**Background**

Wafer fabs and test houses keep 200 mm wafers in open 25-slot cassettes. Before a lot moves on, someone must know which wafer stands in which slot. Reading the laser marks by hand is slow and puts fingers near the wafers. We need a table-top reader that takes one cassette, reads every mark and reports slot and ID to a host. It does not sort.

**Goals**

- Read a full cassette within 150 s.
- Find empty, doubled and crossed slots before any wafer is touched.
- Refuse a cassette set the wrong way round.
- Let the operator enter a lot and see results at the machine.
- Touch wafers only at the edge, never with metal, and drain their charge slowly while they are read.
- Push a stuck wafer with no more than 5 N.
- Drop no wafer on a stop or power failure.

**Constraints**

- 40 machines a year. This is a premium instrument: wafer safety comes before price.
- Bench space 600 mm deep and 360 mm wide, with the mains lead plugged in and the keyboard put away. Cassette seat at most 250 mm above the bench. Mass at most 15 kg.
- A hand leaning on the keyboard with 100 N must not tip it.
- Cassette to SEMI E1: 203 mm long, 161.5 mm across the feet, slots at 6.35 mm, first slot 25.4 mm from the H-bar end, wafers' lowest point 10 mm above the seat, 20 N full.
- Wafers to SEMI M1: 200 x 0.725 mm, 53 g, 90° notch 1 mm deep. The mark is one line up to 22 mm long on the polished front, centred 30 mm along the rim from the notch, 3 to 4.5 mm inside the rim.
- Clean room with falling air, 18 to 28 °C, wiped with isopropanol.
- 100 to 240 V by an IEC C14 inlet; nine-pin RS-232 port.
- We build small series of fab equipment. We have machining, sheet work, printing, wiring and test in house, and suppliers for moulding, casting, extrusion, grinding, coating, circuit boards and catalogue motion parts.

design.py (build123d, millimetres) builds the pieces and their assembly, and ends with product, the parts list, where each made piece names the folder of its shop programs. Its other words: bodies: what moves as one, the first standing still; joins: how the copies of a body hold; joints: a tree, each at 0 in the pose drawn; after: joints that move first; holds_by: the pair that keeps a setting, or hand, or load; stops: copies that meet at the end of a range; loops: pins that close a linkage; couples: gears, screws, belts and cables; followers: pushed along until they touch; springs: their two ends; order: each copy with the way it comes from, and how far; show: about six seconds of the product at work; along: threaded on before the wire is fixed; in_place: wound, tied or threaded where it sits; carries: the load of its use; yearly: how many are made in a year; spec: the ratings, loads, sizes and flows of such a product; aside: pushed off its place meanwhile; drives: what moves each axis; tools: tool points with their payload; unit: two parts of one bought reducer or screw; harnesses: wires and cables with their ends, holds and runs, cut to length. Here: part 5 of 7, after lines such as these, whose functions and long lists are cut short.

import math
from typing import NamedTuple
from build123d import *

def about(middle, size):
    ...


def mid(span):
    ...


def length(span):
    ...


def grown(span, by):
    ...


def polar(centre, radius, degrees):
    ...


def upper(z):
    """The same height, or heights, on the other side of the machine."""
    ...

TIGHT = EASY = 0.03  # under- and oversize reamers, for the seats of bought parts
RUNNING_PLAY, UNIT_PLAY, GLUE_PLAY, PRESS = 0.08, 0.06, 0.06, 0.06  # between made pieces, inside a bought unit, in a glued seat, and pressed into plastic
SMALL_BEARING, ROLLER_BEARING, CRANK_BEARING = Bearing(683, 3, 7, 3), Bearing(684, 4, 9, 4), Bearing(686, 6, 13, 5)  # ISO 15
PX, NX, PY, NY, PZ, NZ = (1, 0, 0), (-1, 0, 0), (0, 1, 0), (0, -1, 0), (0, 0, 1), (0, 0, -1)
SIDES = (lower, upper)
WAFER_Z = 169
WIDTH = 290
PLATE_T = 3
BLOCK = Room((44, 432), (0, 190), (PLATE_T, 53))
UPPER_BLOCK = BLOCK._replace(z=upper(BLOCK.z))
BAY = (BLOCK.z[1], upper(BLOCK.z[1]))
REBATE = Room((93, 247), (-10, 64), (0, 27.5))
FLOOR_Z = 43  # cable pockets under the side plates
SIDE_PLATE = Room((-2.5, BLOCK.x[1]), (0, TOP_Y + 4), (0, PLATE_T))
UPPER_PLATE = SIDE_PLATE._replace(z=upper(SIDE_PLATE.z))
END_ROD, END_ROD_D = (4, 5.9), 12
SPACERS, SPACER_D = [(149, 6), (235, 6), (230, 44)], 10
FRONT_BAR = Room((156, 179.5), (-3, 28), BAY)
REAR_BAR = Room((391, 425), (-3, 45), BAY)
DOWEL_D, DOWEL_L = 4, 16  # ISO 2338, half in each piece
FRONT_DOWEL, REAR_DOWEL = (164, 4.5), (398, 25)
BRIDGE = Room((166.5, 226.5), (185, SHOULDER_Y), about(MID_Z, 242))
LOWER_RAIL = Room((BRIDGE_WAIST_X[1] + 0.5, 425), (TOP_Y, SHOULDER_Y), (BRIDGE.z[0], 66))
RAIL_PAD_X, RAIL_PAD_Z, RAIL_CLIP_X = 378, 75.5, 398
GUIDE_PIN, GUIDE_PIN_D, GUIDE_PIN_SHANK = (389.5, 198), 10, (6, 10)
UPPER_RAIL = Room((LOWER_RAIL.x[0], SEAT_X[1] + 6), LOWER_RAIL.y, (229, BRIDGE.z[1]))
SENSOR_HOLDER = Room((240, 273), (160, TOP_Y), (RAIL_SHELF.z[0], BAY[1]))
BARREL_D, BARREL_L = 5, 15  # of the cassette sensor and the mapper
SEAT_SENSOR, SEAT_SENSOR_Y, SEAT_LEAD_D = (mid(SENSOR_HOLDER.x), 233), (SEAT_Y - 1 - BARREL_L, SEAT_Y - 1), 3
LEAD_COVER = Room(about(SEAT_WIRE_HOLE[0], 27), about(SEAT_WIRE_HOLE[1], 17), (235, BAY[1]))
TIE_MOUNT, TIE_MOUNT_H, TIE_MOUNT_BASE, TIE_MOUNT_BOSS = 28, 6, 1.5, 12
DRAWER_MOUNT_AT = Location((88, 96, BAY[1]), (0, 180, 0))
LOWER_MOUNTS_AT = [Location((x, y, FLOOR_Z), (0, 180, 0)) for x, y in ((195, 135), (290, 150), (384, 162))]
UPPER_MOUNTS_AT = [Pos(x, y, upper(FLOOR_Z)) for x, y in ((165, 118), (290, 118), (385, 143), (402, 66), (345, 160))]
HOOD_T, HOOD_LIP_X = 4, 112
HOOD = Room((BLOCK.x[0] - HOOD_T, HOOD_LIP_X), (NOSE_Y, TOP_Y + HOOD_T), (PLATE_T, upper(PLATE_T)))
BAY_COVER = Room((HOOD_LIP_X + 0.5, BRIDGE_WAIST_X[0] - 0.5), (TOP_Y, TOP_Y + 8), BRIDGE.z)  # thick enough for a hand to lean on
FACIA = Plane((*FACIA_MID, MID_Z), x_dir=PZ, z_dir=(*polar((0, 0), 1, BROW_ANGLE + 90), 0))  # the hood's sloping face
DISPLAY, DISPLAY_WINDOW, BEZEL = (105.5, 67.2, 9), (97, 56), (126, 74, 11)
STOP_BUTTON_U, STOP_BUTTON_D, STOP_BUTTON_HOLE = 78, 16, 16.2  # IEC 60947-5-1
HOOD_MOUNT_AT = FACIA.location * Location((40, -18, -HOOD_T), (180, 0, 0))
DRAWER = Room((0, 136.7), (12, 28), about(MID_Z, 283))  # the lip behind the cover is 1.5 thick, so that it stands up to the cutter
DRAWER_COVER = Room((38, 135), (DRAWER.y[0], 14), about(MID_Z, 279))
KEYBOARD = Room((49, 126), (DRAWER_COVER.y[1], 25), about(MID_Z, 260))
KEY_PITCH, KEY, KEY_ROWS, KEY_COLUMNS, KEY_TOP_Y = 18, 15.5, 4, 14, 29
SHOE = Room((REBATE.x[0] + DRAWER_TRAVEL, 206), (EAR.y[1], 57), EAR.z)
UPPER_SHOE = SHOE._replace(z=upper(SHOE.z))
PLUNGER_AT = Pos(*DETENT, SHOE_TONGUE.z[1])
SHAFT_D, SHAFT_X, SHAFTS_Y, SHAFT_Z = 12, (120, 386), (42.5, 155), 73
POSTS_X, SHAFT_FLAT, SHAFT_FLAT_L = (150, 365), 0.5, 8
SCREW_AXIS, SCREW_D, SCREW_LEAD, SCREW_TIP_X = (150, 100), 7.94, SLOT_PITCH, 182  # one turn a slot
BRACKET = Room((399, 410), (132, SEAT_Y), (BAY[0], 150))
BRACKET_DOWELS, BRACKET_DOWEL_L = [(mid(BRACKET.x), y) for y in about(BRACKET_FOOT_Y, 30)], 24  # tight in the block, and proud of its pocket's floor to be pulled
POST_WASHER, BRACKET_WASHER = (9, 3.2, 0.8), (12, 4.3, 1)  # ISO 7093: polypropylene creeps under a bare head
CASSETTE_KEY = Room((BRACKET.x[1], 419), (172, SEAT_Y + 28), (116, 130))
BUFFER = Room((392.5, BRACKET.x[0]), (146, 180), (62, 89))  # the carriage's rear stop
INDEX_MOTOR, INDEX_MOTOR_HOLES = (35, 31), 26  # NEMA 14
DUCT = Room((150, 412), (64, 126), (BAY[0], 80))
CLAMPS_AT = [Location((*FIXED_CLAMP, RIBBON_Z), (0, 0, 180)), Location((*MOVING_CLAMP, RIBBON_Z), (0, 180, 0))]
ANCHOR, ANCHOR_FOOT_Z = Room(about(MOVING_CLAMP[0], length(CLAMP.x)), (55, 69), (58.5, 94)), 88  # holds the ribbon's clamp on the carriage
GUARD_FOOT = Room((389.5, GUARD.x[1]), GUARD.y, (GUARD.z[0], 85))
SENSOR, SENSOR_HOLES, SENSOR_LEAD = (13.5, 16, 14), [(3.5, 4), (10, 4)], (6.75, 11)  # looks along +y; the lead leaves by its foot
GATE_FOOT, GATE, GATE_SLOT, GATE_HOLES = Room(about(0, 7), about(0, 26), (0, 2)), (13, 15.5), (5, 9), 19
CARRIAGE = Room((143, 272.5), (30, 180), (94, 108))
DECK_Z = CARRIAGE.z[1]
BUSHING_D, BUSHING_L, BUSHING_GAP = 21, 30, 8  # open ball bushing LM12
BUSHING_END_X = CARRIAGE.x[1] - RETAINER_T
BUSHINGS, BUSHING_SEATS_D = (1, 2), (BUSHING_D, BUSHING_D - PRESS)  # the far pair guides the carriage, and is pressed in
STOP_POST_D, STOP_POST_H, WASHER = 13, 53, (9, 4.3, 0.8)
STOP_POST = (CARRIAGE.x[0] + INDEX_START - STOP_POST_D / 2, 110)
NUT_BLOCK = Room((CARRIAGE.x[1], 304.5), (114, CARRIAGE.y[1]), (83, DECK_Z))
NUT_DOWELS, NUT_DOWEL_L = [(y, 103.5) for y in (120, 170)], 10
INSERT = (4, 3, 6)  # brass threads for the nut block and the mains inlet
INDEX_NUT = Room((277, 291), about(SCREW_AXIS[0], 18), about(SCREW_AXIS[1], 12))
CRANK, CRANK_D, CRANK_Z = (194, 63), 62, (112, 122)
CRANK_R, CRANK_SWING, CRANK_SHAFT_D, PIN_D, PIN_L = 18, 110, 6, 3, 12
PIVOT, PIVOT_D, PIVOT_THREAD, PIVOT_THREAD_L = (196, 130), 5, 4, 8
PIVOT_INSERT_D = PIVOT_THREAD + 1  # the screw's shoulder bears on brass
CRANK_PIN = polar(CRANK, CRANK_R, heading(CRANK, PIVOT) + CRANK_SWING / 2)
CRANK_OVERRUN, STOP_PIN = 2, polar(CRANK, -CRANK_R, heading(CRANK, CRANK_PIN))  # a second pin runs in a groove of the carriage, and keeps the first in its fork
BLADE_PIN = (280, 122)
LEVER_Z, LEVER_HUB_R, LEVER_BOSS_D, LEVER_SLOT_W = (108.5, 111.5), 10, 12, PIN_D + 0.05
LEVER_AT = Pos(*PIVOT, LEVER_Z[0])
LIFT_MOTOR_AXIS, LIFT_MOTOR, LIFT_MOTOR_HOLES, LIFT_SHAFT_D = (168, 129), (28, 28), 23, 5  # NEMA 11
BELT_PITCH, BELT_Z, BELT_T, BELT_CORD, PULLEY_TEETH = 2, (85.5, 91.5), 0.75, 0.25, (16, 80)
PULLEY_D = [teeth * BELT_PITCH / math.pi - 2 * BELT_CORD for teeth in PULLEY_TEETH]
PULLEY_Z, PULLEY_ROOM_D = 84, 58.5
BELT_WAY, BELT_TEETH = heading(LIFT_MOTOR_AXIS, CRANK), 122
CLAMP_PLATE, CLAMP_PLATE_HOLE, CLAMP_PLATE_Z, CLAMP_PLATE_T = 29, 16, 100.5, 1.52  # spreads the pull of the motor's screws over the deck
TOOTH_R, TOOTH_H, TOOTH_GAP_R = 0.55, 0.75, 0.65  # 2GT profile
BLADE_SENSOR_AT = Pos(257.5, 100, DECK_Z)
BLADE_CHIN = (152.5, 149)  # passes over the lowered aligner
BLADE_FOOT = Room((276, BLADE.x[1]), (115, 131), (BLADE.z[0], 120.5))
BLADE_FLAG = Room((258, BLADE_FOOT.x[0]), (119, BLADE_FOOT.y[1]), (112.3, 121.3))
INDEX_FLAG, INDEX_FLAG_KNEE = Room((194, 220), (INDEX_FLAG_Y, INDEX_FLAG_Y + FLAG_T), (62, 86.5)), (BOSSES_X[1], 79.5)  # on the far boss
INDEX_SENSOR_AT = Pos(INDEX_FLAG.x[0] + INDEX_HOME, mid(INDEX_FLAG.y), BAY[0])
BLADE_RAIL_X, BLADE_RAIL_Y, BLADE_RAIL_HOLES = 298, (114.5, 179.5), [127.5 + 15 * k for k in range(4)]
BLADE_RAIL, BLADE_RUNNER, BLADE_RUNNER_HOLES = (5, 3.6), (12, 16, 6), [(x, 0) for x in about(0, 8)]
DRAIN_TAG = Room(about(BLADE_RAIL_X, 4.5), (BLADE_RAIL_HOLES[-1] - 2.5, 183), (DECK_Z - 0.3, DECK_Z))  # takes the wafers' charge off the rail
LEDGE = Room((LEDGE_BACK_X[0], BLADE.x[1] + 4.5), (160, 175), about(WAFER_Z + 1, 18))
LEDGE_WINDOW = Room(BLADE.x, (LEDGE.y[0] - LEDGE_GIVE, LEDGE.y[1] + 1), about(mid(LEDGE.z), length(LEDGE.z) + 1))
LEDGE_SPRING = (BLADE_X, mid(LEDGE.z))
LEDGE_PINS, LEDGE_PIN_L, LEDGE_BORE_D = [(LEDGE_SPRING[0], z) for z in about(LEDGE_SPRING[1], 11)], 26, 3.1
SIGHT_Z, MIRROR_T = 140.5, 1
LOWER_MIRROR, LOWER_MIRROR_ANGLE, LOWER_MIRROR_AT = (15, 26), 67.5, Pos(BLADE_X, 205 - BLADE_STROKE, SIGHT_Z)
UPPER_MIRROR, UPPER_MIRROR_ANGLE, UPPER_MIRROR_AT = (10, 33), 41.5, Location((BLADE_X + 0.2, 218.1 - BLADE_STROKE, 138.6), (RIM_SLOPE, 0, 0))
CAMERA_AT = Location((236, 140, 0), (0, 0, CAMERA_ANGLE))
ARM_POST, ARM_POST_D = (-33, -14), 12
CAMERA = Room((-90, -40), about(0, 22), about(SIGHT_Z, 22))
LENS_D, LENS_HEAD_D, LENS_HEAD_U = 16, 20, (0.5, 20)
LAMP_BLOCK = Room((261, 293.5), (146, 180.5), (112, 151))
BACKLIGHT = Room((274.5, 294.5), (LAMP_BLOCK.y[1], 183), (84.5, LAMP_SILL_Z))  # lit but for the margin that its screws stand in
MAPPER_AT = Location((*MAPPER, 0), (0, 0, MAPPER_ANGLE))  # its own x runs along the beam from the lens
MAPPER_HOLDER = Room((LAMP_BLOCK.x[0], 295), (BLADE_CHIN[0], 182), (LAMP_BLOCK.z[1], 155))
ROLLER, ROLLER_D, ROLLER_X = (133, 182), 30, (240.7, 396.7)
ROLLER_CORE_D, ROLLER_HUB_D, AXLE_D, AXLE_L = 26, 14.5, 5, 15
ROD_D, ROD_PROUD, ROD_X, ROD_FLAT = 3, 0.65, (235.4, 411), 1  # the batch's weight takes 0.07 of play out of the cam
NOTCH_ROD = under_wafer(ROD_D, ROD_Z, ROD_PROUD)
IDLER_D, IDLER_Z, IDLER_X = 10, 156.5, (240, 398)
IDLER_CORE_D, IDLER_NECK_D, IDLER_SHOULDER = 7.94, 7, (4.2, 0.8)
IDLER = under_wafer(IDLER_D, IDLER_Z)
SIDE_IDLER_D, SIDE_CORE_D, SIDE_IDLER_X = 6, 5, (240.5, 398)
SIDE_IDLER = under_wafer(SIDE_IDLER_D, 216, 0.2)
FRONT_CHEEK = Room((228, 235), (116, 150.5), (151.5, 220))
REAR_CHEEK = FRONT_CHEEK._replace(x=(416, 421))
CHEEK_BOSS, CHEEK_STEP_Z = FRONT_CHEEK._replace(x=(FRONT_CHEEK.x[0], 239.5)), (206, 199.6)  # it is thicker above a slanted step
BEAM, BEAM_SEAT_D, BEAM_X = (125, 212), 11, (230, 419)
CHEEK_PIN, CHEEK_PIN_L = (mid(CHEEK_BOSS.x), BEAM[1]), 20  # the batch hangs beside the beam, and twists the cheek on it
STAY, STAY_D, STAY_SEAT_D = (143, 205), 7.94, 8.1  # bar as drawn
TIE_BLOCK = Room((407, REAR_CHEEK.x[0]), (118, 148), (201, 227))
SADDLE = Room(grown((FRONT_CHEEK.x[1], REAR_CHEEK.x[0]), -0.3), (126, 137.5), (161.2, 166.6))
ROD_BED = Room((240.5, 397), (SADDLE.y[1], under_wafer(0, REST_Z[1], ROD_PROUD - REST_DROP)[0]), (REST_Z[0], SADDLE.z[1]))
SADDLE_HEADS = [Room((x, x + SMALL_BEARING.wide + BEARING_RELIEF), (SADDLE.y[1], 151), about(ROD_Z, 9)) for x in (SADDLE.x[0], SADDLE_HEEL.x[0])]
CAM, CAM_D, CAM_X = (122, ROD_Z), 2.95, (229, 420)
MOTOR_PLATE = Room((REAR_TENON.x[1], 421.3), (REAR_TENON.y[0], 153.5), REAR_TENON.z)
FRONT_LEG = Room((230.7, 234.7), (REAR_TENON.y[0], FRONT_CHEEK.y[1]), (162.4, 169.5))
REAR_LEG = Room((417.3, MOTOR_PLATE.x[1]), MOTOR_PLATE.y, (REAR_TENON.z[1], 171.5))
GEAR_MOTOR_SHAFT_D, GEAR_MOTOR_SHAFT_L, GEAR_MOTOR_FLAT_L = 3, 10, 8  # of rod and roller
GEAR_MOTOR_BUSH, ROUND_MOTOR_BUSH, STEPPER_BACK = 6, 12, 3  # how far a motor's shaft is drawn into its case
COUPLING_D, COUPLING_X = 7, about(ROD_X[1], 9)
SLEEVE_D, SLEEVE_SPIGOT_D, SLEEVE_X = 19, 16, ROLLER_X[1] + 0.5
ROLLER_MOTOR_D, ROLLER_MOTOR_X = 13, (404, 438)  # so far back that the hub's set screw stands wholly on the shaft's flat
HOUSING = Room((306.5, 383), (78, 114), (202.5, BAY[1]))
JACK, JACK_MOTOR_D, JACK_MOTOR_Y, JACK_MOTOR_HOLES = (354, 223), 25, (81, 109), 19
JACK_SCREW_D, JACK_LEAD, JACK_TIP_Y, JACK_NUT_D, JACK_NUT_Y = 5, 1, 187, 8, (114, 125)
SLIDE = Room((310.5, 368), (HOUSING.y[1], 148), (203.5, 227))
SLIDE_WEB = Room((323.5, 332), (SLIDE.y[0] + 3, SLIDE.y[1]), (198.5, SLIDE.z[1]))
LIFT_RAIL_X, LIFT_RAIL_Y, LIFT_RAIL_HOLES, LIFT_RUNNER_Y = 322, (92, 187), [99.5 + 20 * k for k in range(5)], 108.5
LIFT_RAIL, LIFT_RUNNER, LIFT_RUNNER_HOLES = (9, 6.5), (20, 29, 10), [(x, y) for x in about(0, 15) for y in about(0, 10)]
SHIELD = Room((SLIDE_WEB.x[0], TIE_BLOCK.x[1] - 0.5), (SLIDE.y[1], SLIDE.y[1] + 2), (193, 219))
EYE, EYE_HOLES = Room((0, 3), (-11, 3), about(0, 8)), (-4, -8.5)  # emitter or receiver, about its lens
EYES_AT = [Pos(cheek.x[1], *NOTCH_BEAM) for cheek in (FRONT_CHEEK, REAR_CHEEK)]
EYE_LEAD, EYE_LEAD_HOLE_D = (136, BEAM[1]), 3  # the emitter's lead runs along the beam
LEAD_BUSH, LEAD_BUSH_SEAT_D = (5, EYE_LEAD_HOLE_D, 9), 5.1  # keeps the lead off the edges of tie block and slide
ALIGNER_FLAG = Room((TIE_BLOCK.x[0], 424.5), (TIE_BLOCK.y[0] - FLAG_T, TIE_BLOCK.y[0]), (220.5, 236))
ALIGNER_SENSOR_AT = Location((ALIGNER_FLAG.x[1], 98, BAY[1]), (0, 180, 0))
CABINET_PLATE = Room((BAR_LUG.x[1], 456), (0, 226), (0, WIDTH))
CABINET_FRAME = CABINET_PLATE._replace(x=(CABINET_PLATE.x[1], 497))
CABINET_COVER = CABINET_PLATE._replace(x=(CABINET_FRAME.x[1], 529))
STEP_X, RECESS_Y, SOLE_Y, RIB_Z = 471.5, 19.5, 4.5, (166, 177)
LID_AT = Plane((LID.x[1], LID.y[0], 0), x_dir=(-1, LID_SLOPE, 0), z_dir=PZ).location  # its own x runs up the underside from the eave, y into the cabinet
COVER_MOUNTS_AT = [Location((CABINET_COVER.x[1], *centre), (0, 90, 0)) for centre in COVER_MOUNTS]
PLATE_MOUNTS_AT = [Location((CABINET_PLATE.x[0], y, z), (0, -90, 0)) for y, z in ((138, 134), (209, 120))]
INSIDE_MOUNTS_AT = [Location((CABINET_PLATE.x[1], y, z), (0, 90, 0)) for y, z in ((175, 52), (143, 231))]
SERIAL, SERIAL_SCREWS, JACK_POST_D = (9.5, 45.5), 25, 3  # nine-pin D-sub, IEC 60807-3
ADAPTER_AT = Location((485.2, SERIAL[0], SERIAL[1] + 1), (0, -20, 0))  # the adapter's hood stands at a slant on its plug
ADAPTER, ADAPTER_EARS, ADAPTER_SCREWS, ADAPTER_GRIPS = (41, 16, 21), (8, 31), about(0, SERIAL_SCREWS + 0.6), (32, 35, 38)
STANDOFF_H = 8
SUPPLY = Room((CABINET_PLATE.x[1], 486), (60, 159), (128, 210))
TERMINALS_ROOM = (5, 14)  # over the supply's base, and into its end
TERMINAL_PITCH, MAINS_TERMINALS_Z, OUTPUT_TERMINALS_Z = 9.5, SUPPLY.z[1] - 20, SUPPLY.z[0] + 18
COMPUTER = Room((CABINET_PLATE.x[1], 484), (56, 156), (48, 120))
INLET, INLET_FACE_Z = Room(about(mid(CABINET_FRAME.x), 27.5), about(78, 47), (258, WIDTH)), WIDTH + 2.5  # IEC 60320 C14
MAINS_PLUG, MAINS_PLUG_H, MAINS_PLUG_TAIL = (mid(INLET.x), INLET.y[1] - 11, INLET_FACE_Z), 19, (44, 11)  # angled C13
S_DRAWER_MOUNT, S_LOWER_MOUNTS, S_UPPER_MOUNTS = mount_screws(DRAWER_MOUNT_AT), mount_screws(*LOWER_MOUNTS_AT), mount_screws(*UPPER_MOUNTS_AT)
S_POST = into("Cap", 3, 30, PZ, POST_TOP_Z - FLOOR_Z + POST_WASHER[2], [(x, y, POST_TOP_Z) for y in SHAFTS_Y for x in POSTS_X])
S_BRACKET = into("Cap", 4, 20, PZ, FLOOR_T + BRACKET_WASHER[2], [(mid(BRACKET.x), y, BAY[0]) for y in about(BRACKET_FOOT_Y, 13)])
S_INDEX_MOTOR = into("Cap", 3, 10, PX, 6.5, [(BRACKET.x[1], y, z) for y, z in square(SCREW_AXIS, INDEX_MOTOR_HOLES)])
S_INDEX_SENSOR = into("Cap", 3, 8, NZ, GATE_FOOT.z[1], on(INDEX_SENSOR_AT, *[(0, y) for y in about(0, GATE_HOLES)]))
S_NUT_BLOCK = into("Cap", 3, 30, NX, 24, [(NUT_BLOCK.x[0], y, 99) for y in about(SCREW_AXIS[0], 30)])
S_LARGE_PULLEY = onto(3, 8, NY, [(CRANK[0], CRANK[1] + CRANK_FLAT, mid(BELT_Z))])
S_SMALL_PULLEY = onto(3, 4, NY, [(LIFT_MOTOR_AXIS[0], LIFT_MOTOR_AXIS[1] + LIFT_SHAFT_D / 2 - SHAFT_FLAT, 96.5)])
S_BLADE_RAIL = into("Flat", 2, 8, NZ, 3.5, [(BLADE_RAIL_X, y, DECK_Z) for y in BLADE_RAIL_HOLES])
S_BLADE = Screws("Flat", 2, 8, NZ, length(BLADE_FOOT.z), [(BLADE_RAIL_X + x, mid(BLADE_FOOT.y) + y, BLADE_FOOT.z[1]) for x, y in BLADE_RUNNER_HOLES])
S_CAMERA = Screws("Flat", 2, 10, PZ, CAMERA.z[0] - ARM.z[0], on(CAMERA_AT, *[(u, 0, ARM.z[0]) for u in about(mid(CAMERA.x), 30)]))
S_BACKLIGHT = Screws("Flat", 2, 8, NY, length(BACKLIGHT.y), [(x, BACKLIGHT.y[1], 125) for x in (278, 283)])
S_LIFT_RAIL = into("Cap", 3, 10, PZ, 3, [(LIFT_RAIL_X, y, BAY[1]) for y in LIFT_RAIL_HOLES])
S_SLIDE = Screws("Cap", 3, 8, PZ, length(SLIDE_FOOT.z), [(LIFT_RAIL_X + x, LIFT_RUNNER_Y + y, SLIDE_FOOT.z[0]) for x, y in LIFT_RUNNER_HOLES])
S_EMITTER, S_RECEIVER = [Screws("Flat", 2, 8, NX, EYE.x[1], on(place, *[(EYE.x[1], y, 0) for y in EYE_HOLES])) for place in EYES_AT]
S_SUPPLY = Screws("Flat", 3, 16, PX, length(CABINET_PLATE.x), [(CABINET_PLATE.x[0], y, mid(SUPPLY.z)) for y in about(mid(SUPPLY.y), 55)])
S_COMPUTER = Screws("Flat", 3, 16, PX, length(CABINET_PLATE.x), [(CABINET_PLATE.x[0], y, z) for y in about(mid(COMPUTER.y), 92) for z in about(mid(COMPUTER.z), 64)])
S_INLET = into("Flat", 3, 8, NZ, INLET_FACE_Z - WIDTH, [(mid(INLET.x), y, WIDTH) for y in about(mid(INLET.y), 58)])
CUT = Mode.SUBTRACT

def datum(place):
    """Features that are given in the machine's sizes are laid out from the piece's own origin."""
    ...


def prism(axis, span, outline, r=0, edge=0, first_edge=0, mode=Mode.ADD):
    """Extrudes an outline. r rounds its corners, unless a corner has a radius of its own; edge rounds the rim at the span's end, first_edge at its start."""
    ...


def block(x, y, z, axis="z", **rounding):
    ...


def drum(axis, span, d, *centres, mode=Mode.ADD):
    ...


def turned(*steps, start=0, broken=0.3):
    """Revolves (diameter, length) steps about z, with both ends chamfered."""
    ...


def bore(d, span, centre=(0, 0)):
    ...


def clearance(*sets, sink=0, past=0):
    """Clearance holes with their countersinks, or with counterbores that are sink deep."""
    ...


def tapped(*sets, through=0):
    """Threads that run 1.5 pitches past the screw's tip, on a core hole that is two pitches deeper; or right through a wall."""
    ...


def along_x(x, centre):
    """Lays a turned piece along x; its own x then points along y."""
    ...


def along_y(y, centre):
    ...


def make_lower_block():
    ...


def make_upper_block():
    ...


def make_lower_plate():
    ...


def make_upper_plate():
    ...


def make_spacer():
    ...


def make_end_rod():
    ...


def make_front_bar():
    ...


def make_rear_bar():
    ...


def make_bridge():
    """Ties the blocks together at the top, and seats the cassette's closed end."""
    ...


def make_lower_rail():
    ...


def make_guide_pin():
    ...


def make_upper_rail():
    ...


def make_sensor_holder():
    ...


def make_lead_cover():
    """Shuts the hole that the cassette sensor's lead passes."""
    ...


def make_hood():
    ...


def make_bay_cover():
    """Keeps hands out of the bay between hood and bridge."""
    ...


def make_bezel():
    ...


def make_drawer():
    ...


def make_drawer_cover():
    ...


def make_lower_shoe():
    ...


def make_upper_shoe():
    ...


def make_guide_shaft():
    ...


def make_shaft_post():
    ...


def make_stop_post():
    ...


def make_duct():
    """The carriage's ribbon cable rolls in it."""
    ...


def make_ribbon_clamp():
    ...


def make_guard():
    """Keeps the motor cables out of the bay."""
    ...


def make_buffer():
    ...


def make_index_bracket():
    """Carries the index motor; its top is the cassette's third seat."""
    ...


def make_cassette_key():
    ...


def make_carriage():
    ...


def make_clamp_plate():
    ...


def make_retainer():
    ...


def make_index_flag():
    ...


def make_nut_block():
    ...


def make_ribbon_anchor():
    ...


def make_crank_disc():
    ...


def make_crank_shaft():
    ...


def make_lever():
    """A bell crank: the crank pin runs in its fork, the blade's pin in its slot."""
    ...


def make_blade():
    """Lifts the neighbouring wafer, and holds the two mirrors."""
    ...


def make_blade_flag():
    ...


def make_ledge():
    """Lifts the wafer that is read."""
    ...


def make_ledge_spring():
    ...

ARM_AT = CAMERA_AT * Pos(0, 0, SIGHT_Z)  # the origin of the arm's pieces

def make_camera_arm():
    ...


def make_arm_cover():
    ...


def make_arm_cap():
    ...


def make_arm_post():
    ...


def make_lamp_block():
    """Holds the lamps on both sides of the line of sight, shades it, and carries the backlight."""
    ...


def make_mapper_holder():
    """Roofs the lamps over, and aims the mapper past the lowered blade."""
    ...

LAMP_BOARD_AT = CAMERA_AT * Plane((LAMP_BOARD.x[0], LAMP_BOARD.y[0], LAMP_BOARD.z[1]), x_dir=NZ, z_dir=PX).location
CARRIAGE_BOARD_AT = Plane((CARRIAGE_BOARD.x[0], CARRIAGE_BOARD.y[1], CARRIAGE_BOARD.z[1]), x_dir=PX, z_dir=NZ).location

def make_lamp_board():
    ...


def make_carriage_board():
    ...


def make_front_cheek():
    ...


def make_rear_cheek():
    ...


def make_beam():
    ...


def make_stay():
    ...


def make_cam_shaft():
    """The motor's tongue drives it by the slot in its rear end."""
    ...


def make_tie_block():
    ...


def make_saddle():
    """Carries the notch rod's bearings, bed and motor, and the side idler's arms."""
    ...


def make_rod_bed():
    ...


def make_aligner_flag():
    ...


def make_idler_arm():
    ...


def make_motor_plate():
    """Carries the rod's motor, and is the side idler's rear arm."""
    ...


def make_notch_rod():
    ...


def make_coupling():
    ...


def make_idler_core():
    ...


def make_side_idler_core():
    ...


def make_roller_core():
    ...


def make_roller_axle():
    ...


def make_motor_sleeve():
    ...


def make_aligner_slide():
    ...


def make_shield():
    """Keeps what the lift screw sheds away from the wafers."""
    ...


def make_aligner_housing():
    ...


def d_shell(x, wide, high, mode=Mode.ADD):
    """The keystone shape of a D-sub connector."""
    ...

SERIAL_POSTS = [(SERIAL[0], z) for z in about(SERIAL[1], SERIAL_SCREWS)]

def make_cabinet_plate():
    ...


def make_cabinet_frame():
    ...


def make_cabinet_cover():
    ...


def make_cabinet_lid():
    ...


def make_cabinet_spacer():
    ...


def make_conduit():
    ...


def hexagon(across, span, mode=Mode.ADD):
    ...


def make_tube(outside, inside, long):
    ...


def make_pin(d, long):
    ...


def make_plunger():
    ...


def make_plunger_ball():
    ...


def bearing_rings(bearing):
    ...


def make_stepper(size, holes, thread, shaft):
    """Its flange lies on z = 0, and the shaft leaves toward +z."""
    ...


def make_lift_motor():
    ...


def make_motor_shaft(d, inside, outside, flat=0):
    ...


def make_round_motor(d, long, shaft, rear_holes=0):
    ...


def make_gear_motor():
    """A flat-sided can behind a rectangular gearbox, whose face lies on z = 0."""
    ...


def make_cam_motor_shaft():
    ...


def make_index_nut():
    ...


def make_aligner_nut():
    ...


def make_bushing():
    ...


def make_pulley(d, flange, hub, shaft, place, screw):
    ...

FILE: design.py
def make_belt():
    off = 90 + math.degrees(math.asin((PULLEY_D[1] - PULLEY_D[0]) / 2 / math.dist(LIFT_MOTOR_AXIS, CRANK)))
    far = (LIFT_MOTOR_AXIS[0] - CRANK[0], LIFT_MOTOR_AXIS[1] - CRANK[1])

    def loop(above):
        """The belt's way at a height above the tips of the pulleys' teeth, from the middle of its wrap on the large one."""
        small = [polar(far, PULLEY_D[0] / 2 + above, BELT_WAY + turn) for turn in (off, 180, -off)]
        large = [polar((0, 0), PULLEY_D[1] / 2 + above, BELT_WAY + off * k / 2) for k in range(-2, 3)]
        with BuildLine(mode=Mode.PRIVATE) as way:
            ThreePointArc(*large[2:])
            Line(large[-1], small[0])
            ThreePointArc(*small)
            Line(small[-1], large[0])
            ThreePointArc(*large[:3])
        return way.wire()

    cords = loop(BELT_CORD)
    teeth = [cords @ (k / BELT_TEETH) + Vector(PZ).cross(cords % (k / BELT_TEETH)) * (BELT_CORD + TOOTH_H - TOOTH_R) for k in range(BELT_TEETH)]
    with BuildPart() as part:
        with BuildSketch():
            add(Face(loop(BELT_T)))
            add(Face(loop(0)), mode=CUT)
            with Locations(teeth):
                Circle(TOOTH_R)
        extrude(amount=length(BELT_Z))
    return part.part


def rail_section(wide, high, play=0):
    """A miniature guide rail with its two ball grooves."""
    w, h = wide / 2 + play, high + play
    half = [(w, 0), (w, high - 1.7), (w - 0.5, high - 1.2), (w, high - 0.7), (w, h)]
    return half + [(-x, z) for x, z in half[::-1]]


def make_rail(wide, high, long, place, screws, sink):
    with BuildPart() as part:
        prism("y", (0, long), rail_section(wide, high))
        with datum(place):
            clearance(screws, sink=sink)
    return part.part


def make_runner(size, rail, holes, thread, depth):
    with BuildPart() as part:
        block(about(0, size[0]), about(0, size[1]), (1.5, size[2]))
        prism("y", about(0, size[1]), rail_section(*rail, 0.03), mode=CUT)
        drum("z", (size[2] - depth, size[2]), thread, *holes, mode=CUT)
    return part.part


def make_pivot_screw():
    with BuildPart() as part:
        turned((PIVOT_THREAD, PIVOT_THREAD_L), (PIVOT_D - 0.04, LEVER_Z[1] + 0.1 - DECK_Z), (9, 4), start=-PIVOT_THREAD_L)
        hexagon(3, (5, 8), CUT)
    return part.part


def make_supply():
    """A perforated case, with two rows of barrier terminals at its lower end: the mains, and plus, minus and frame."""
    with BuildPart() as part, datum(SUPPLY.at):
        (base, lid), low, seat = SUPPLY.x, SUPPLY.y[0], mid(SUPPLY.x) + 2
        block(*SUPPLY, axis="y", r=1)
        block((base + TERMINALS_ROOM[0], lid), (low, low + TERMINALS_ROOM[1]), SUPPLY.z, mode=CUT)
        for middle in (MAINS_TERMINALS_Z, OUTPUT_TERMINALS_Z):
            poles = [middle + TERMINAL_PITCH * k for k in (-1, 0, 1)]
            block((base + TERMINALS_ROOM[0], seat + 5), (low, low + 13), about(middle, len(poles) * TERMINAL_PITCH + 1.5))
            for z in poles:
                block((seat, lid), (low, low + 11.5), about(z, TERMINAL_PITCH - 1.5), mode=CUT)
                drum("x", (seat, seat + 3), 6.5, (low + 6, z))
                block((seat + 2, lid), about(low + 6, 7), about(z, 1), mode=CUT)
        drum("x", (lid - 1, lid), 4.5, *[(low + 22 + 7 * j, mid(SUPPLY.z) + 7 * k) for j in range(11) for k in range(-5, 6)], mode=CUT)
        tapped(S_SUPPLY)
    return part.part


def make_computer():
    """Its fins stand upright, in the draught from the sole's vents to the louvres."""
    with BuildPart() as part, datum(COMPUTER.at):
        block(*COMPUTER, axis="y", r=1)
        for k in range(-5, 6):
            block((COMPUTER.x[1] - 8, COMPUTER.x[1]), COMPUTER.y, about(mid(COMPUTER.z) + 6 * k, 4), mode=CUT)
        tapped(S_COMPUTER)
    return part.part


def make_sensor():
    with BuildPart() as part:
        block((0, SENSOR[0]), (0, SENSOR[1]), (0, SENSOR[2]), r=0.8)
        drum("z", (0, SENSOR[2]), 2.2, *SENSOR_HOLES, mode=CUT)
    return part.part


def make_index_sensor():
    """Its beam crosses the slot along y, and its lead leaves by the middle of its foot."""
    with BuildPart() as part:
        (wide, high), (gap, deep) = GATE, GATE_SLOT
        block(*GATE_FOOT, r=3)
        block(GATE_FOOT.x, about(0, wide), (0, high))
        block(GATE_FOOT.x, about(0, gap), (high - deep, high), mode=CUT)
        with datum(INDEX_SENSOR_AT):
            clearance(S_INDEX_SENSOR)
    return part.part


def make_eye(lens_x):
    """One half of a flat through-beam sensor."""
    with BuildPart() as part:
        block(*EYE, axis="x", r=0.8)
        drum("x", about(lens_x, 0.6), 1.5, (0, 0), mode=CUT)
        with datum(EYES_AT[0]):
            clearance(S_EMITTER)
    return part.part


def make_drain_tag():
    with BuildPart() as part, datum(DRAIN_TAG.at):
        block(*DRAIN_TAG, r=2.2)
        bore(2.2, DRAIN_TAG.z, (BLADE_RAIL_X, BLADE_RAIL_HOLES[-1]))
    return part.part


def make_camera():
    with BuildPart() as part:
        with datum(Pos(0, 0, SIGHT_Z)):
            block(*CAMERA, axis="x", r=1.5)
        drum("x", (CAMERA.x[1], LENS_HEAD_U[0]), LENS_D, (0, 0))
        drum("x", LENS_HEAD_U, LENS_HEAD_D, (0, 0))
        drum("x", about(LENS_HEAD_U[1], 6), LENS_D, (0, 0), mode=CUT)
        with datum(ARM_AT):
            tapped(S_CAMERA)
    return part.part


def make_backlight():
    with BuildPart() as part, datum(BACKLIGHT.at):
        block(*BACKLIGHT, axis="y", r=1)
        clearance(S_BACKLIGHT)
    return part.part


def make_mirror(long, wide):
    """Its coated face lies on y = 0."""
    with BuildPart() as part:
        Box(long, MIRROR_T, wide, align=(Align.CENTER, Align.MAX, Align.CENTER))
    return part.part


def make_keyboard():
    with BuildPart() as part:
        with datum(KEYBOARD.at):
            block(*KEYBOARD, axis="y", r=3.2)
        with BuildSketch(Plane((length(KEYBOARD.x) / 2, length(KEYBOARD.y), length(KEYBOARD.z) / 2), x_dir=PX, z_dir=PY)):
            with GridLocations(KEY_PITCH, KEY_PITCH, KEY_ROWS, KEY_COLUMNS):
                RectangleRounded(KEY, KEY, 2)
        extrude(amount=KEY_TOP_Y - KEYBOARD.y[1])
    return part.part


def make_display():
    with BuildPart() as part:
        block(about(0, DISPLAY[0]), about(0, DISPLAY[1]), (0, DISPLAY[2]), r=2)
    return part.part


def make_stop_button():
    with BuildPart() as part:
        turned((15, 16), (STOP_BUTTON_D, HOOD_T + 6), (21, 3), (12, 7), (24, 9), start=-HOOD_T - 22, broken=2)
    return part.part


def make_tie_mount():
    with BuildPart() as part:
        block(about(0, TIE_MOUNT), about(0, TIE_MOUNT), (0, TIE_MOUNT_BASE), r=1.5)
        block(about(0, TIE_MOUNT_BOSS), about(0, TIE_MOUNT_BOSS), (0, TIE_MOUNT_H), r=1)
        with PolarLocations(0, 4, 45):
            prism("y", about(0, 1.4), [(6, 1), (6, TIE_MOUNT_H), (8, TIE_MOUNT_H), (17.5, TIE_MOUNT_BASE), (17.5, 1)])
        with PolarLocations(0, 2, 0, 180):
            block(about(0, TIE_MOUNT_BOSS + 2), about(0, 5), (TIE_MOUNT_BASE, TIE_MOUNT_BASE + 2), mode=CUT)
        block(about(0, TIE_MOUNT_BOSS - 2.5), about(0, TIE_MOUNT_BOSS - 2.5), (TIE_MOUNT_H - 1, TIE_MOUNT_H), r=0.5, mode=CUT)
        with datum(DRAWER_MOUNT_AT):
            clearance(S_DRAWER_MOUNT, sink=TIE_MOUNT_H)
    return part.part


def make_standoff():
    with BuildPart() as part:
        hexagon(5.5, (0, STANDOFF_H))
        bore(3, (0, STANDOFF_H))
    return part.part


def make_inlet():
    with BuildPart() as part, datum(INLET.at):
        block(*INLET, r=2)
        block(grown(INLET.x, 2), grown(INLET.y, 10), (WIDTH, INLET_FACE_Z), r=5)
        block(about(mid(INLET.x), 24), about(MAINS_PLUG[1], 16.5), (WIDTH - 15, INLET_FACE_Z), r=3, mode=CUT)
        block(about(mid(INLET.x), 19), about(INLET.y[0] + 8, 11), (WIDTH, WIDTH + 5.5), r=1)  # switch
        block(about(mid(INLET.x), 24), about(INLET.y[0] + 20, 8), (WIDTH, WIDTH + 3.3), r=1)  # fuse drawer
        clearance(S_INLET)
    return part.part


def make_mains_plug():
    with BuildPart() as part:
        block(about(0, 24 + TIGHT), about(0, 16.5 + TIGHT), (-17, 0), r=3)
        block(about(0, 25), (-10, 22), (0, MAINS_PLUG_H), r=5, edge=3)
        drum("y", (22, MAINS_PLUG_TAIL[0]), 10, (0, MAINS_PLUG_TAIL[1]))
    return part.part


SERIAL_AT = Pos(STEP_X, *SERIAL)


def serial_flange(x):
    block(x, about(SERIAL[0], 12.5), about(SERIAL[1], 31), axis="x", r=1)
    drum("x", x, JACK_POST_D + 0.1, *SERIAL_POSTS, mode=CUT)


def make_serial_socket():
    with BuildPart() as part, datum(SERIAL_AT):
        serial_flange((STEP_X, STEP_X + 1))
        d_shell((STEP_X - 7, STEP_X), 19.5, 10.7)
        d_shell((STEP_X, STEP_X + 7), 16.9, 8)
    return part.part


def make_jack_post():
    with BuildPart() as part:
        turned((JACK_POST_D, 8), start=-7)
        hexagon(4.75, (0, 5))
        bore(2.4, (1, 5))
    return part.part


def make_adapter_plug():
    with BuildPart() as part, datum(SERIAL_AT):
        serial_flange((STEP_X + 7.2, STEP_X + 8.2))
        d_shell((STEP_X + 1.4, STEP_X + 20), 18, 9)
        d_shell((STEP_X, STEP_X + 7), 16.9 - TIGHT, 8 - TIGHT, CUT)
    return part.part


def make_adapter_hood():
    with BuildPart() as part:
        long, thick, wide = ADAPTER
        block((0, long), about(0, thick), about(0, wide), axis="x", r=1.2)
        block((0, ADAPTER_EARS[0]), about(0, thick), about(0, ADAPTER_EARS[1]), axis="x", r=1.2)
        drum("x", (0, ADAPTER_EARS[0]), 3 - TIGHT, *[(0, z) for z in ADAPTER_SCREWS], mode=CUT)
        for y in (about(-thick / 2, 1), about(thick / 2, 1)):
            block((16, 25), y, about(0, 14), mode=CUT)
            for x in ADAPTER_GRIPS:
                block(about(x, 1), y, about(0, wide), mode=CUT)
        for across, z in ((11.9, (-4, 2.9)), (6.3, (-5.8, -4)), (4, (-7.2, -5.8))):  # eight-way modular jack, IEC 60603-7
            block((long - 14, long), about(0, across), z, mode=CUT)
        block((long - 3, long), about(0, 4.5), (7.2, 9), mode=CUT)
        with datum(ADAPTER_AT):
            d_shell((STEP_X, STEP_X + 20), 18 - TIGHT, 9 - TIGHT, CUT)
    return part.part


def make_thumb_screw():
    with BuildPart() as part:
        turned((3, ADAPTER[0]), (4.5, 8), broken=0.6)
        block(about(0, 0.8), about(0, 5), about(ADAPTER[0] + 8, 3), mode=CUT)
    return part.part


# ---------------------------------------------------------------- assembly
LARGE_PULLEY_AT = Pos(*CRANK, PULLEY_Z)
SMALL_PULLEY_AT = Pos(*LIFT_MOTOR_AXIS, PULLEY_Z)
LIFT_MOTOR_AT = Plane((*LIFT_MOTOR_AXIS, DECK_Z), x_dir=PY, z_dir=NZ).location
INDEX_MOTOR_AT = Plane((BRACKET.x[1], *SCREW_AXIS), x_dir=PY, z_dir=NX).location
ROD_MOTOR_AT = Plane((MOTOR_PLATE.x[1], *NOTCH_ROD), x_dir=PZ, z_dir=NX).location
CAM_MOTOR_AT = Plane((REAR_CHEEK.x[1], *CAM), x_dir=PY, z_dir=NX).location
ROLLER_MOTOR_AT = Plane((ROLLER_MOTOR_X[0], *ROLLER), x_dir=PY, z_dir=NX).location
JACK_MOTOR_AT, JACK_NUT_AT = along_y(JACK_MOTOR_Y[1], JACK), along_y(JACK_NUT_Y[0], JACK)
BLADE_RAIL_AT = Pos(BLADE_RAIL_X, BLADE_RAIL_Y[0], DECK_Z)
BLADE_RUNNER_AT = Pos(BLADE_RAIL_X, mid(BLADE_FOOT.y), DECK_Z)
LIFT_RAIL_AT = Location((LIFT_RAIL_X, LIFT_RAIL_Y[0], BAY[1]), (0, 180, 0))
LIFT_RUNNER_AT = Location((LIFT_RAIL_X, LIFT_RUNNER_Y, BAY[1]), (0, 180, 0))
STOP_BUTTON_AT = FACIA.location * Pos(STOP_BUTTON_U, 0)

SMALL_BEARINGS = [along_x(SADDLE_HEADS[0].x[0], NOTCH_ROD), along_x(SADDLE_HEADS[1].x[1] - SMALL_BEARING.wide, NOTCH_ROD),
                  along_x(FRONT_CHEEK.x[1] - SMALL_BEARING.wide, IDLER), along_x(REAR_CHEEK.x[0], IDLER),
                  along_x(FRONT_LEG.x[1] - SMALL_BEARING.wide, SIDE_IDLER), along_x(REAR_LEG.x[0], SIDE_IDLER)]
ROLLER_BEARING_AT = along_x(FRONT_CHEEK.x[1] - ROLLER_BEARING.wide, ROLLER)
TIE_MOUNTS_AT = [*COVER_MOUNTS_AT, DRAWER_MOUNT_AT, *LOWER_MOUNTS_AT, *UPPER_MOUNTS_AT, *PLATE_MOUNTS_AT, *INSIDE_MOUNTS_AT, HOOD_MOUNT_AT]
DOWELS = [(side, centre) for centre in (FRONT_DOWEL, REAR_DOWEL) for side in SIDES]
CRANK_BEARINGS = [Pos(*CRANK, z) for z in (CARRIAGE.z[0], DECK_Z - CRANK_BEARING.wide)]

if __name__ == "__main__":
    spacer, shaft, post, bushing, retainer = make_spacer(), make_guide_shaft(), make_shaft_post(), make_bushing(), make_retainer()
    sensor, tie_mount, standoff, jack_post, thumb_screw = make_sensor(), make_tie_mount(), make_standoff(), make_jack_post(), make_thumb_screw()
    cabinet_spacer, large_conduit, clamp, dowel = make_cabinet_spacer(), make_conduit(), make_ribbon_clamp(), make_pin(DOWEL_D, DOWEL_L)
    ledge_pin, barrel, gear_motor = make_pin(PIN_D, LEDGE_PIN_L), make_pin(BARREL_D, BARREL_L), make_gear_motor()
    bracket_dowel, nut_dowel, insert = make_pin(DOWEL_D, BRACKET_DOWEL_L), make_pin(PIN_D, NUT_DOWEL_L), make_tube(*INSERT[:2], -INSERT[2])
    post_washer, bracket_washer = make_tube(*POST_WASHER), make_tube(*BRACKET_WASHER)
    grooved_pin, lead_bush = make_pin(PIN_D, PIN_L), make_tube(*LEAD_BUSH)
    inner_683, outer_683 = bearing_rings(SMALL_BEARING)
    inner_684, outer_684 = bearing_rings(ROLLER_BEARING)
    inner_686, outer_686 = bearing_rings(CRANK_BEARING)
    assembly = Compound(children=[
        BLOCK.at * make_lower_block(),  # Lower block-1
        UPPER_BLOCK.at * make_upper_block(),  # Upper block-1
        SIDE_PLATE.at * make_lower_plate(),  # Lower plate-1
        UPPER_PLATE.at * make_upper_plate(),  # Upper plate-1
        *[Pos(x, y, z) * spacer for z in (PLATE_T, upper(REBATE.z[1])) for x, y in SPACERS],  # Spacer
        Pos(*END_ROD, PLATE_T) * make_end_rod(),  # End rod-1
        FRONT_BAR.at * make_front_bar(),  # Front bar-1
        REAR_BAR.at * make_rear_bar(),  # Rear bar-1
        *[Pos(*centre, side(BAY[0]) - DOWEL_L / 2) * dowel for side, centre in DOWELS],  # Dowel
        BRIDGE.at * make_bridge(),  # Bridge-1
        LOWER_RAIL.at * make_lower_rail(),  # Lower rail-1
        Pos(*GUIDE_PIN, RAIL_PAD_Z) * make_guide_pin(),  # Guide pin-1
        UPPER_RAIL.at * make_upper_rail(),  # Upper rail-1
        SENSOR_HOLDER.at * make_sensor_holder(),  # Sensor holder-1
        along_y(SEAT_SENSOR_Y[0], SEAT_SENSOR) * barrel,  # Cassette sensor-1
        LEAD_COVER.at * make_lead_cover(),  # Lead cover-1
        HOOD.at * make_hood(),  # Hood-1
        BAY_COVER.at * make_bay_cover(),  # Bay cover-1
        FACIA.location * make_bezel(),  # Bezel-1
        FACIA.location * make_display(),  # Display-1
        STOP_BUTTON_AT * make_stop_button(),  # Stop button-1
        STOP_BUTTON_AT * Pos(0, 0, -HOOD_T - 4) * make_tube(20, STOP_BUTTON_D, 4),  # Button nut-1
        DRAWER.at * make_drawer(),  # Drawer-1
        DRAWER_COVER.at * make_drawer_cover(),  # Drawer cover-1
        KEYBOARD.at * make_keyboard(),  # Keyboard-1
        SHOE.at * make_lower_shoe(),  # Lower shoe-1
        UPPER_SHOE.at * make_upper_shoe(),  # Upper shoe-1
        PLUNGER_AT * make_plunger(),  # Plunger-1
        PLUNGER_AT * make_plunger_ball(),  # Plunger ball-1
        *[along_x(SHAFT_X[0], (y, SHAFT_Z)) * shaft for y in SHAFTS_Y],  # Guide shaft
        *[Pos(x, y, BAY[0]) * post for y in SHAFTS_Y for x in POSTS_X],  # Shaft post
        *[place * Pos(0, 0, -POST_WASHER[2]) * post_washer for place in S_POST.places],  # Post washer
        Pos(*STOP_POST, BAY[0]) * make_stop_post(),  # Stop post-1
        Pos(*STOP_POST, FLOOR_Z - WASHER[2]) * make_tube(*WASHER),  # Washer-1
        DUCT.at * make_duct(),  # Duct-1
        *[place * clamp for place in CLAMPS_AT],  # Ribbon clamp
        ANCHOR.at * make_ribbon_anchor(),  # Ribbon anchor-1
        GUARD_FOOT.at * make_guard(),  # Guard-1
        BRACKET.at * make_index_bracket(),  # Index bracket-1
        *[place * Pos(0, 0, -BRACKET_WASHER[2]) * bracket_washer for place in S_BRACKET.places],  # Bracket washer
        *[Pos(*centre, BAY[0] + DOWEL_L / 2 - BRACKET_DOWEL_L) * bracket_dowel for centre in BRACKET_DOWELS],  # Bracket dowel
        CASSETTE_KEY.at * make_cassette_key(),  # Cassette key-1
        BUFFER.at * make_buffer(),  # Buffer-1
        INDEX_MOTOR_AT * make_stepper(INDEX_MOTOR, INDEX_MOTOR_HOLES, S_INDEX_MOTOR.d, SCREW_D),  # Index motor-1
        INDEX_MOTOR_AT * make_motor_shaft(SCREW_D, INDEX_MOTOR[1] - STEPPER_BACK, BRACKET.x[1] - SCREW_TIP_X),  # Index screw-1
        INDEX_NUT.at * make_index_nut(),  # Index nut-1
        INDEX_SENSOR_AT * make_index_sensor(),  # Index sensor-1
        *[place * sensor for place in (BLADE_SENSOR_AT, ALIGNER_SENSOR_AT)],  # Home sensor
        CARRIAGE.at * make_carriage(),  # Carriage-1
        *[along_x(BUSHING_END_X - (k + 1) * BUSHING_L, (y, SHAFT_Z)) * bushing for y, count in zip(SHAFTS_Y, BUSHINGS) for k in range(count)],  # Ball bushing
        *[Pos(BUSHING_END_X, y, SHAFT_Z) * retainer for y in SHAFTS_Y],  # Retainer
        INDEX_FLAG.at * make_index_flag(),  # Index flag-1
        NUT_BLOCK.at * make_nut_block(),  # Nut block-1
        *[along_x(NUT_BLOCK.x[0] - NUT_DOWEL_L / 2, centre) * nut_dowel for centre in NUT_DOWELS],  # Nut block dowel
        *[place * Pos(0, 0, -s.grip) * insert for s in (S_NUT_BLOCK, S_INLET) for place in s.places],  # Threaded insert
        CARRIAGE_BOARD_AT * make_carriage_board(),  # Carriage board-1
        LIFT_MOTOR_AT * make_lift_motor(),  # Lift motor-1
        LIFT_MOTOR_AT * make_motor_shaft(LIFT_SHAFT_D, LIFT_MOTOR[1] - STEPPER_BACK, 20, flat=15),  # Lift motor shaft-1
        Pos(*LIFT_MOTOR_AXIS, CLAMP_PLATE_Z) * make_clamp_plate(),  # Clamp plate-1
        SMALL_PULLEY_AT * make_pulley(PULLEY_D[0], 13, (12.8, 7), LIFT_SHAFT_D, SMALL_PULLEY_AT, S_SMALL_PULLEY),  # Small pulley-1
        LARGE_PULLEY_AT * make_pulley(PULLEY_D[1], 55, (8, 1), CRANK_SHAFT_D, LARGE_PULLEY_AT, S_LARGE_PULLEY),  # Large pulley-1
        Pos(*CRANK, BELT_Z[0]) * make_belt(),  # Belt-1
        *[place * inner_686 for place in CRANK_BEARINGS],  # Crank bearing inner
        *[place * outer_686 for place in CRANK_BEARINGS],  # Crank bearing outer
        LARGE_PULLEY_AT * make_crank_shaft(),  # Crank shaft-1
        Pos(*CRANK, DECK_Z) * make_crank_disc(),  # Crank disc-1
        *[Pos(*centre, LEVER_Z[0]) * grooved_pin for centre in (CRANK_PIN, STOP_PIN)],  # Crank pin
        LEVER_AT * make_lever(),  # Lever-1
        Pos(*PIVOT, DECK_Z) * make_tube(PIVOT_INSERT_D, PIVOT_THREAD, -PIVOT_THREAD_L),  # Pivot insert-1
        Pos(*PIVOT, DECK_Z) * make_pivot_screw(),  # Pivot screw-1
        DRAIN_TAG.at * make_drain_tag(),  # Drain tag-1
        BLADE_RAIL_AT * make_rail(*BLADE_RAIL, length(BLADE_RAIL_Y), BLADE_RAIL_AT, S_BLADE_RAIL, 0.1),  # Blade rail-1
        BLADE_RUNNER_AT * make_runner(BLADE_RUNNER, BLADE_RAIL, BLADE_RUNNER_HOLES, S_BLADE.d, 2.1),  # Blade runner-1
        BLADE_FOOT.at * make_blade(),  # Blade-1
        Pos(*BLADE_PIN, LEVER_Z[0]) * grooved_pin,  # Blade pin-1
        BLADE_FLAG.at * make_blade_flag(),  # Blade flag-1
        LEDGE.at * make_ledge(),  # Ledge-1
        *[along_y(BLADE_CHIN[0], centre) * ledge_pin for centre in LEDGE_PINS],  # Ledge pin
        along_y(LEDGE_WINDOW.y[0], LEDGE_SPRING) * make_ledge_spring(),  # Ledge spring-1
        LOWER_MIRROR_AT * Rot(Z=LOWER_MIRROR_ANGLE) * make_mirror(*LOWER_MIRROR),  # Lower mirror-1
        UPPER_MIRROR_AT * Rot(Z=UPPER_MIRROR_ANGLE + 180) * make_mirror(*UPPER_MIRROR),  # Upper mirror-1
        ARM_AT * make_camera_arm(),  # Camera arm-1
        ARM_AT * make_arm_cover(),  # Arm cover-1
        ARM_AT * make_arm_cap(),  # Arm cap-1
        CAMERA_AT * Pos(*ARM_POST, DECK_Z) * make_arm_post(),  # Arm post-1
        ARM_AT * make_camera(),  # Camera-1
        LAMP_BLOCK.at * make_lamp_block(),  # Lamp block-1
        LAMP_BOARD_AT * make_lamp_board(),  # Lamp board-1
        BACKLIGHT.at * make_backlight(),  # Backlight-1
        MAPPER_HOLDER.at * make_mapper_holder(),  # Mapper holder-1
        MAPPER_AT * along_x(-BARREL_L, (0, WAFER_Z)) * barrel,  # Mapper-1
        HOUSING.at * make_aligner_housing(),  # Aligner housing-1
        JACK_MOTOR_AT * make_round_motor(JACK_MOTOR_D, length(JACK_MOTOR_Y), JACK_SCREW_D, JACK_MOTOR_HOLES),  # Aligner motor-1
        JACK_MOTOR_AT * make_motor_shaft(JACK_SCREW_D, ROUND_MOTOR_BUSH, JACK_TIP_Y - JACK_MOTOR_Y[1]),  # Aligner screw-1
        JACK_NUT_AT * make_aligner_nut(),  # Aligner nut-1
        LIFT_RAIL_AT * make_rail(*LIFT_RAIL, length(LIFT_RAIL_Y), LIFT_RAIL_AT, S_LIFT_RAIL, 3.5),  # Aligner rail-1
        LIFT_RUNNER_AT * make_runner(LIFT_RUNNER, LIFT_RAIL, LIFT_RUNNER_HOLES, S_SLIDE.d, 3.6),  # Aligner runner-1
        SLIDE.at * make_aligner_slide(),  # Aligner slide-1
        SHIELD.at * make_shield(),  # Shield-1
        FRONT_CHEEK.at * make_front_cheek(),  # Front cheek-1
        REAR_CHEEK.at * make_rear_cheek(),  # Rear cheek-1
        along_x(BEAM_X[0], BEAM) * make_beam(),  # Beam-1
        along_y(FRONT_CHEEK.y[0], CHEEK_PIN) * make_tube(PIN_D + TIGHT, 1.8, CHEEK_PIN_L),  # Cheek pin-1
        along_x(CHEEK_BOSS.x[1], STAY) * make_stay(),  # Stay-1
        TIE_BLOCK.at * make_tie_block(),  # Tie block-1
        ALIGNER_FLAG.at * make_aligner_flag(),  # Aligner flag-1
        *[along_x(wall.x[0], EYE_LEAD) * lead_bush for wall in (TIE_BLOCK, SLIDE_WEB)],  # Lead bush
        along_x(CAM_X[0], CAM) * make_cam_shaft(),  # Cam shaft-1
        CAM_MOTOR_AT * gear_motor,  # Cam motor-1
        CAM_MOTOR_AT * make_cam_motor_shaft(),  # Cam motor shaft-1
        SADDLE.at * make_saddle(),  # Saddle-1
        ROD_BED.at * make_rod_bed(),  # Rod bed-1
        FRONT_LEG.at * make_idler_arm(),  # Idler arm-1
        MOTOR_PLATE.at * make_motor_plate(),  # Motor plate-1
        EYES_AT[0] * make_eye(EYE.x[1]),  # Notch emitter-1
        EYES_AT[1] * make_eye(EYE.x[0]),  # Notch receiver-1
        along_x(ROD_X[0], NOTCH_ROD) * make_notch_rod(),  # Notch rod-1
        along_x(COUPLING_X[0], NOTCH_ROD) * make_coupling(),  # Coupling-1
        ROD_MOTOR_AT * gear_motor,  # Rod motor-1
        ROD_MOTOR_AT * Rot(Z=90) * make_motor_shaft(GEAR_MOTOR_SHAFT_D, GEAR_MOTOR_BUSH, GEAR_MOTOR_SHAFT_L, GEAR_MOTOR_FLAT_L),  # Rod motor shaft-1
        along_x(FRONT_CHEEK.x[1], IDLER) * make_idler_core(),  # Idler core-1
        along_x(IDLER_X[0], IDLER) * make_tube(IDLER_D, IDLER_CORE_D + GLUE_PLAY, length(IDLER_X)),  # Idler tube-1
        along_x(FRONT_LEG.x[1], SIDE_IDLER) * make_side_idler_core(),  # Side idler core-1
        along_x(SIDE_IDLER_X[0], SIDE_IDLER) * make_tube(SIDE_IDLER_D, SIDE_CORE_D + GLUE_PLAY, length(SIDE_IDLER_X)),  # Side idler tube-1
        *[place * inner_683 for place in SMALL_BEARINGS],  # Small bearing inner
        *[place * outer_683 for place in SMALL_BEARINGS],  # Small bearing outer
        along_x(ROLLER_X[0], ROLLER) * make_roller_core(),  # Roller core-1
        along_x(ROLLER_X[0], ROLLER) * make_tube(ROLLER_D, ROLLER_CORE_D - 0.6, length(ROLLER_X)),  # Roller tube-1
        along_x(FRONT_CHEEK.x[1], ROLLER) * make_roller_axle(),  # Roller axle-1
        ROLLER_BEARING_AT * inner_684,  # Roller bearing inner-1
        ROLLER_BEARING_AT * outer_684,  # Roller bearing outer-1
        along_x(SLEEVE_X, ROLLER) * make_motor_sleeve(),  # Motor sleeve-1
        ROLLER_MOTOR_AT * make_round_motor(ROLLER_MOTOR_D, length(ROLLER_MOTOR_X), GEAR_MOTOR_SHAFT_D),  # Roller motor-1
        ROLLER_MOTOR_AT * make_motor_shaft(GEAR_MOTOR_SHAFT_D, ROUND_MOTOR_BUSH, GEAR_MOTOR_SHAFT_L, GEAR_MOTOR_FLAT_L),  # Roller motor shaft-1
        CABINET_PLATE.at * make_cabinet_plate(),  # Cabinet plate-1
        CABINET_FRAME.at * make_cabinet_frame(),  # Cabinet frame-1
        CABINET_COVER.at * make_cabinet_cover(),  # Cabinet cover-1
        LID_AT * make_cabinet_lid(),  # Cabinet lid-1
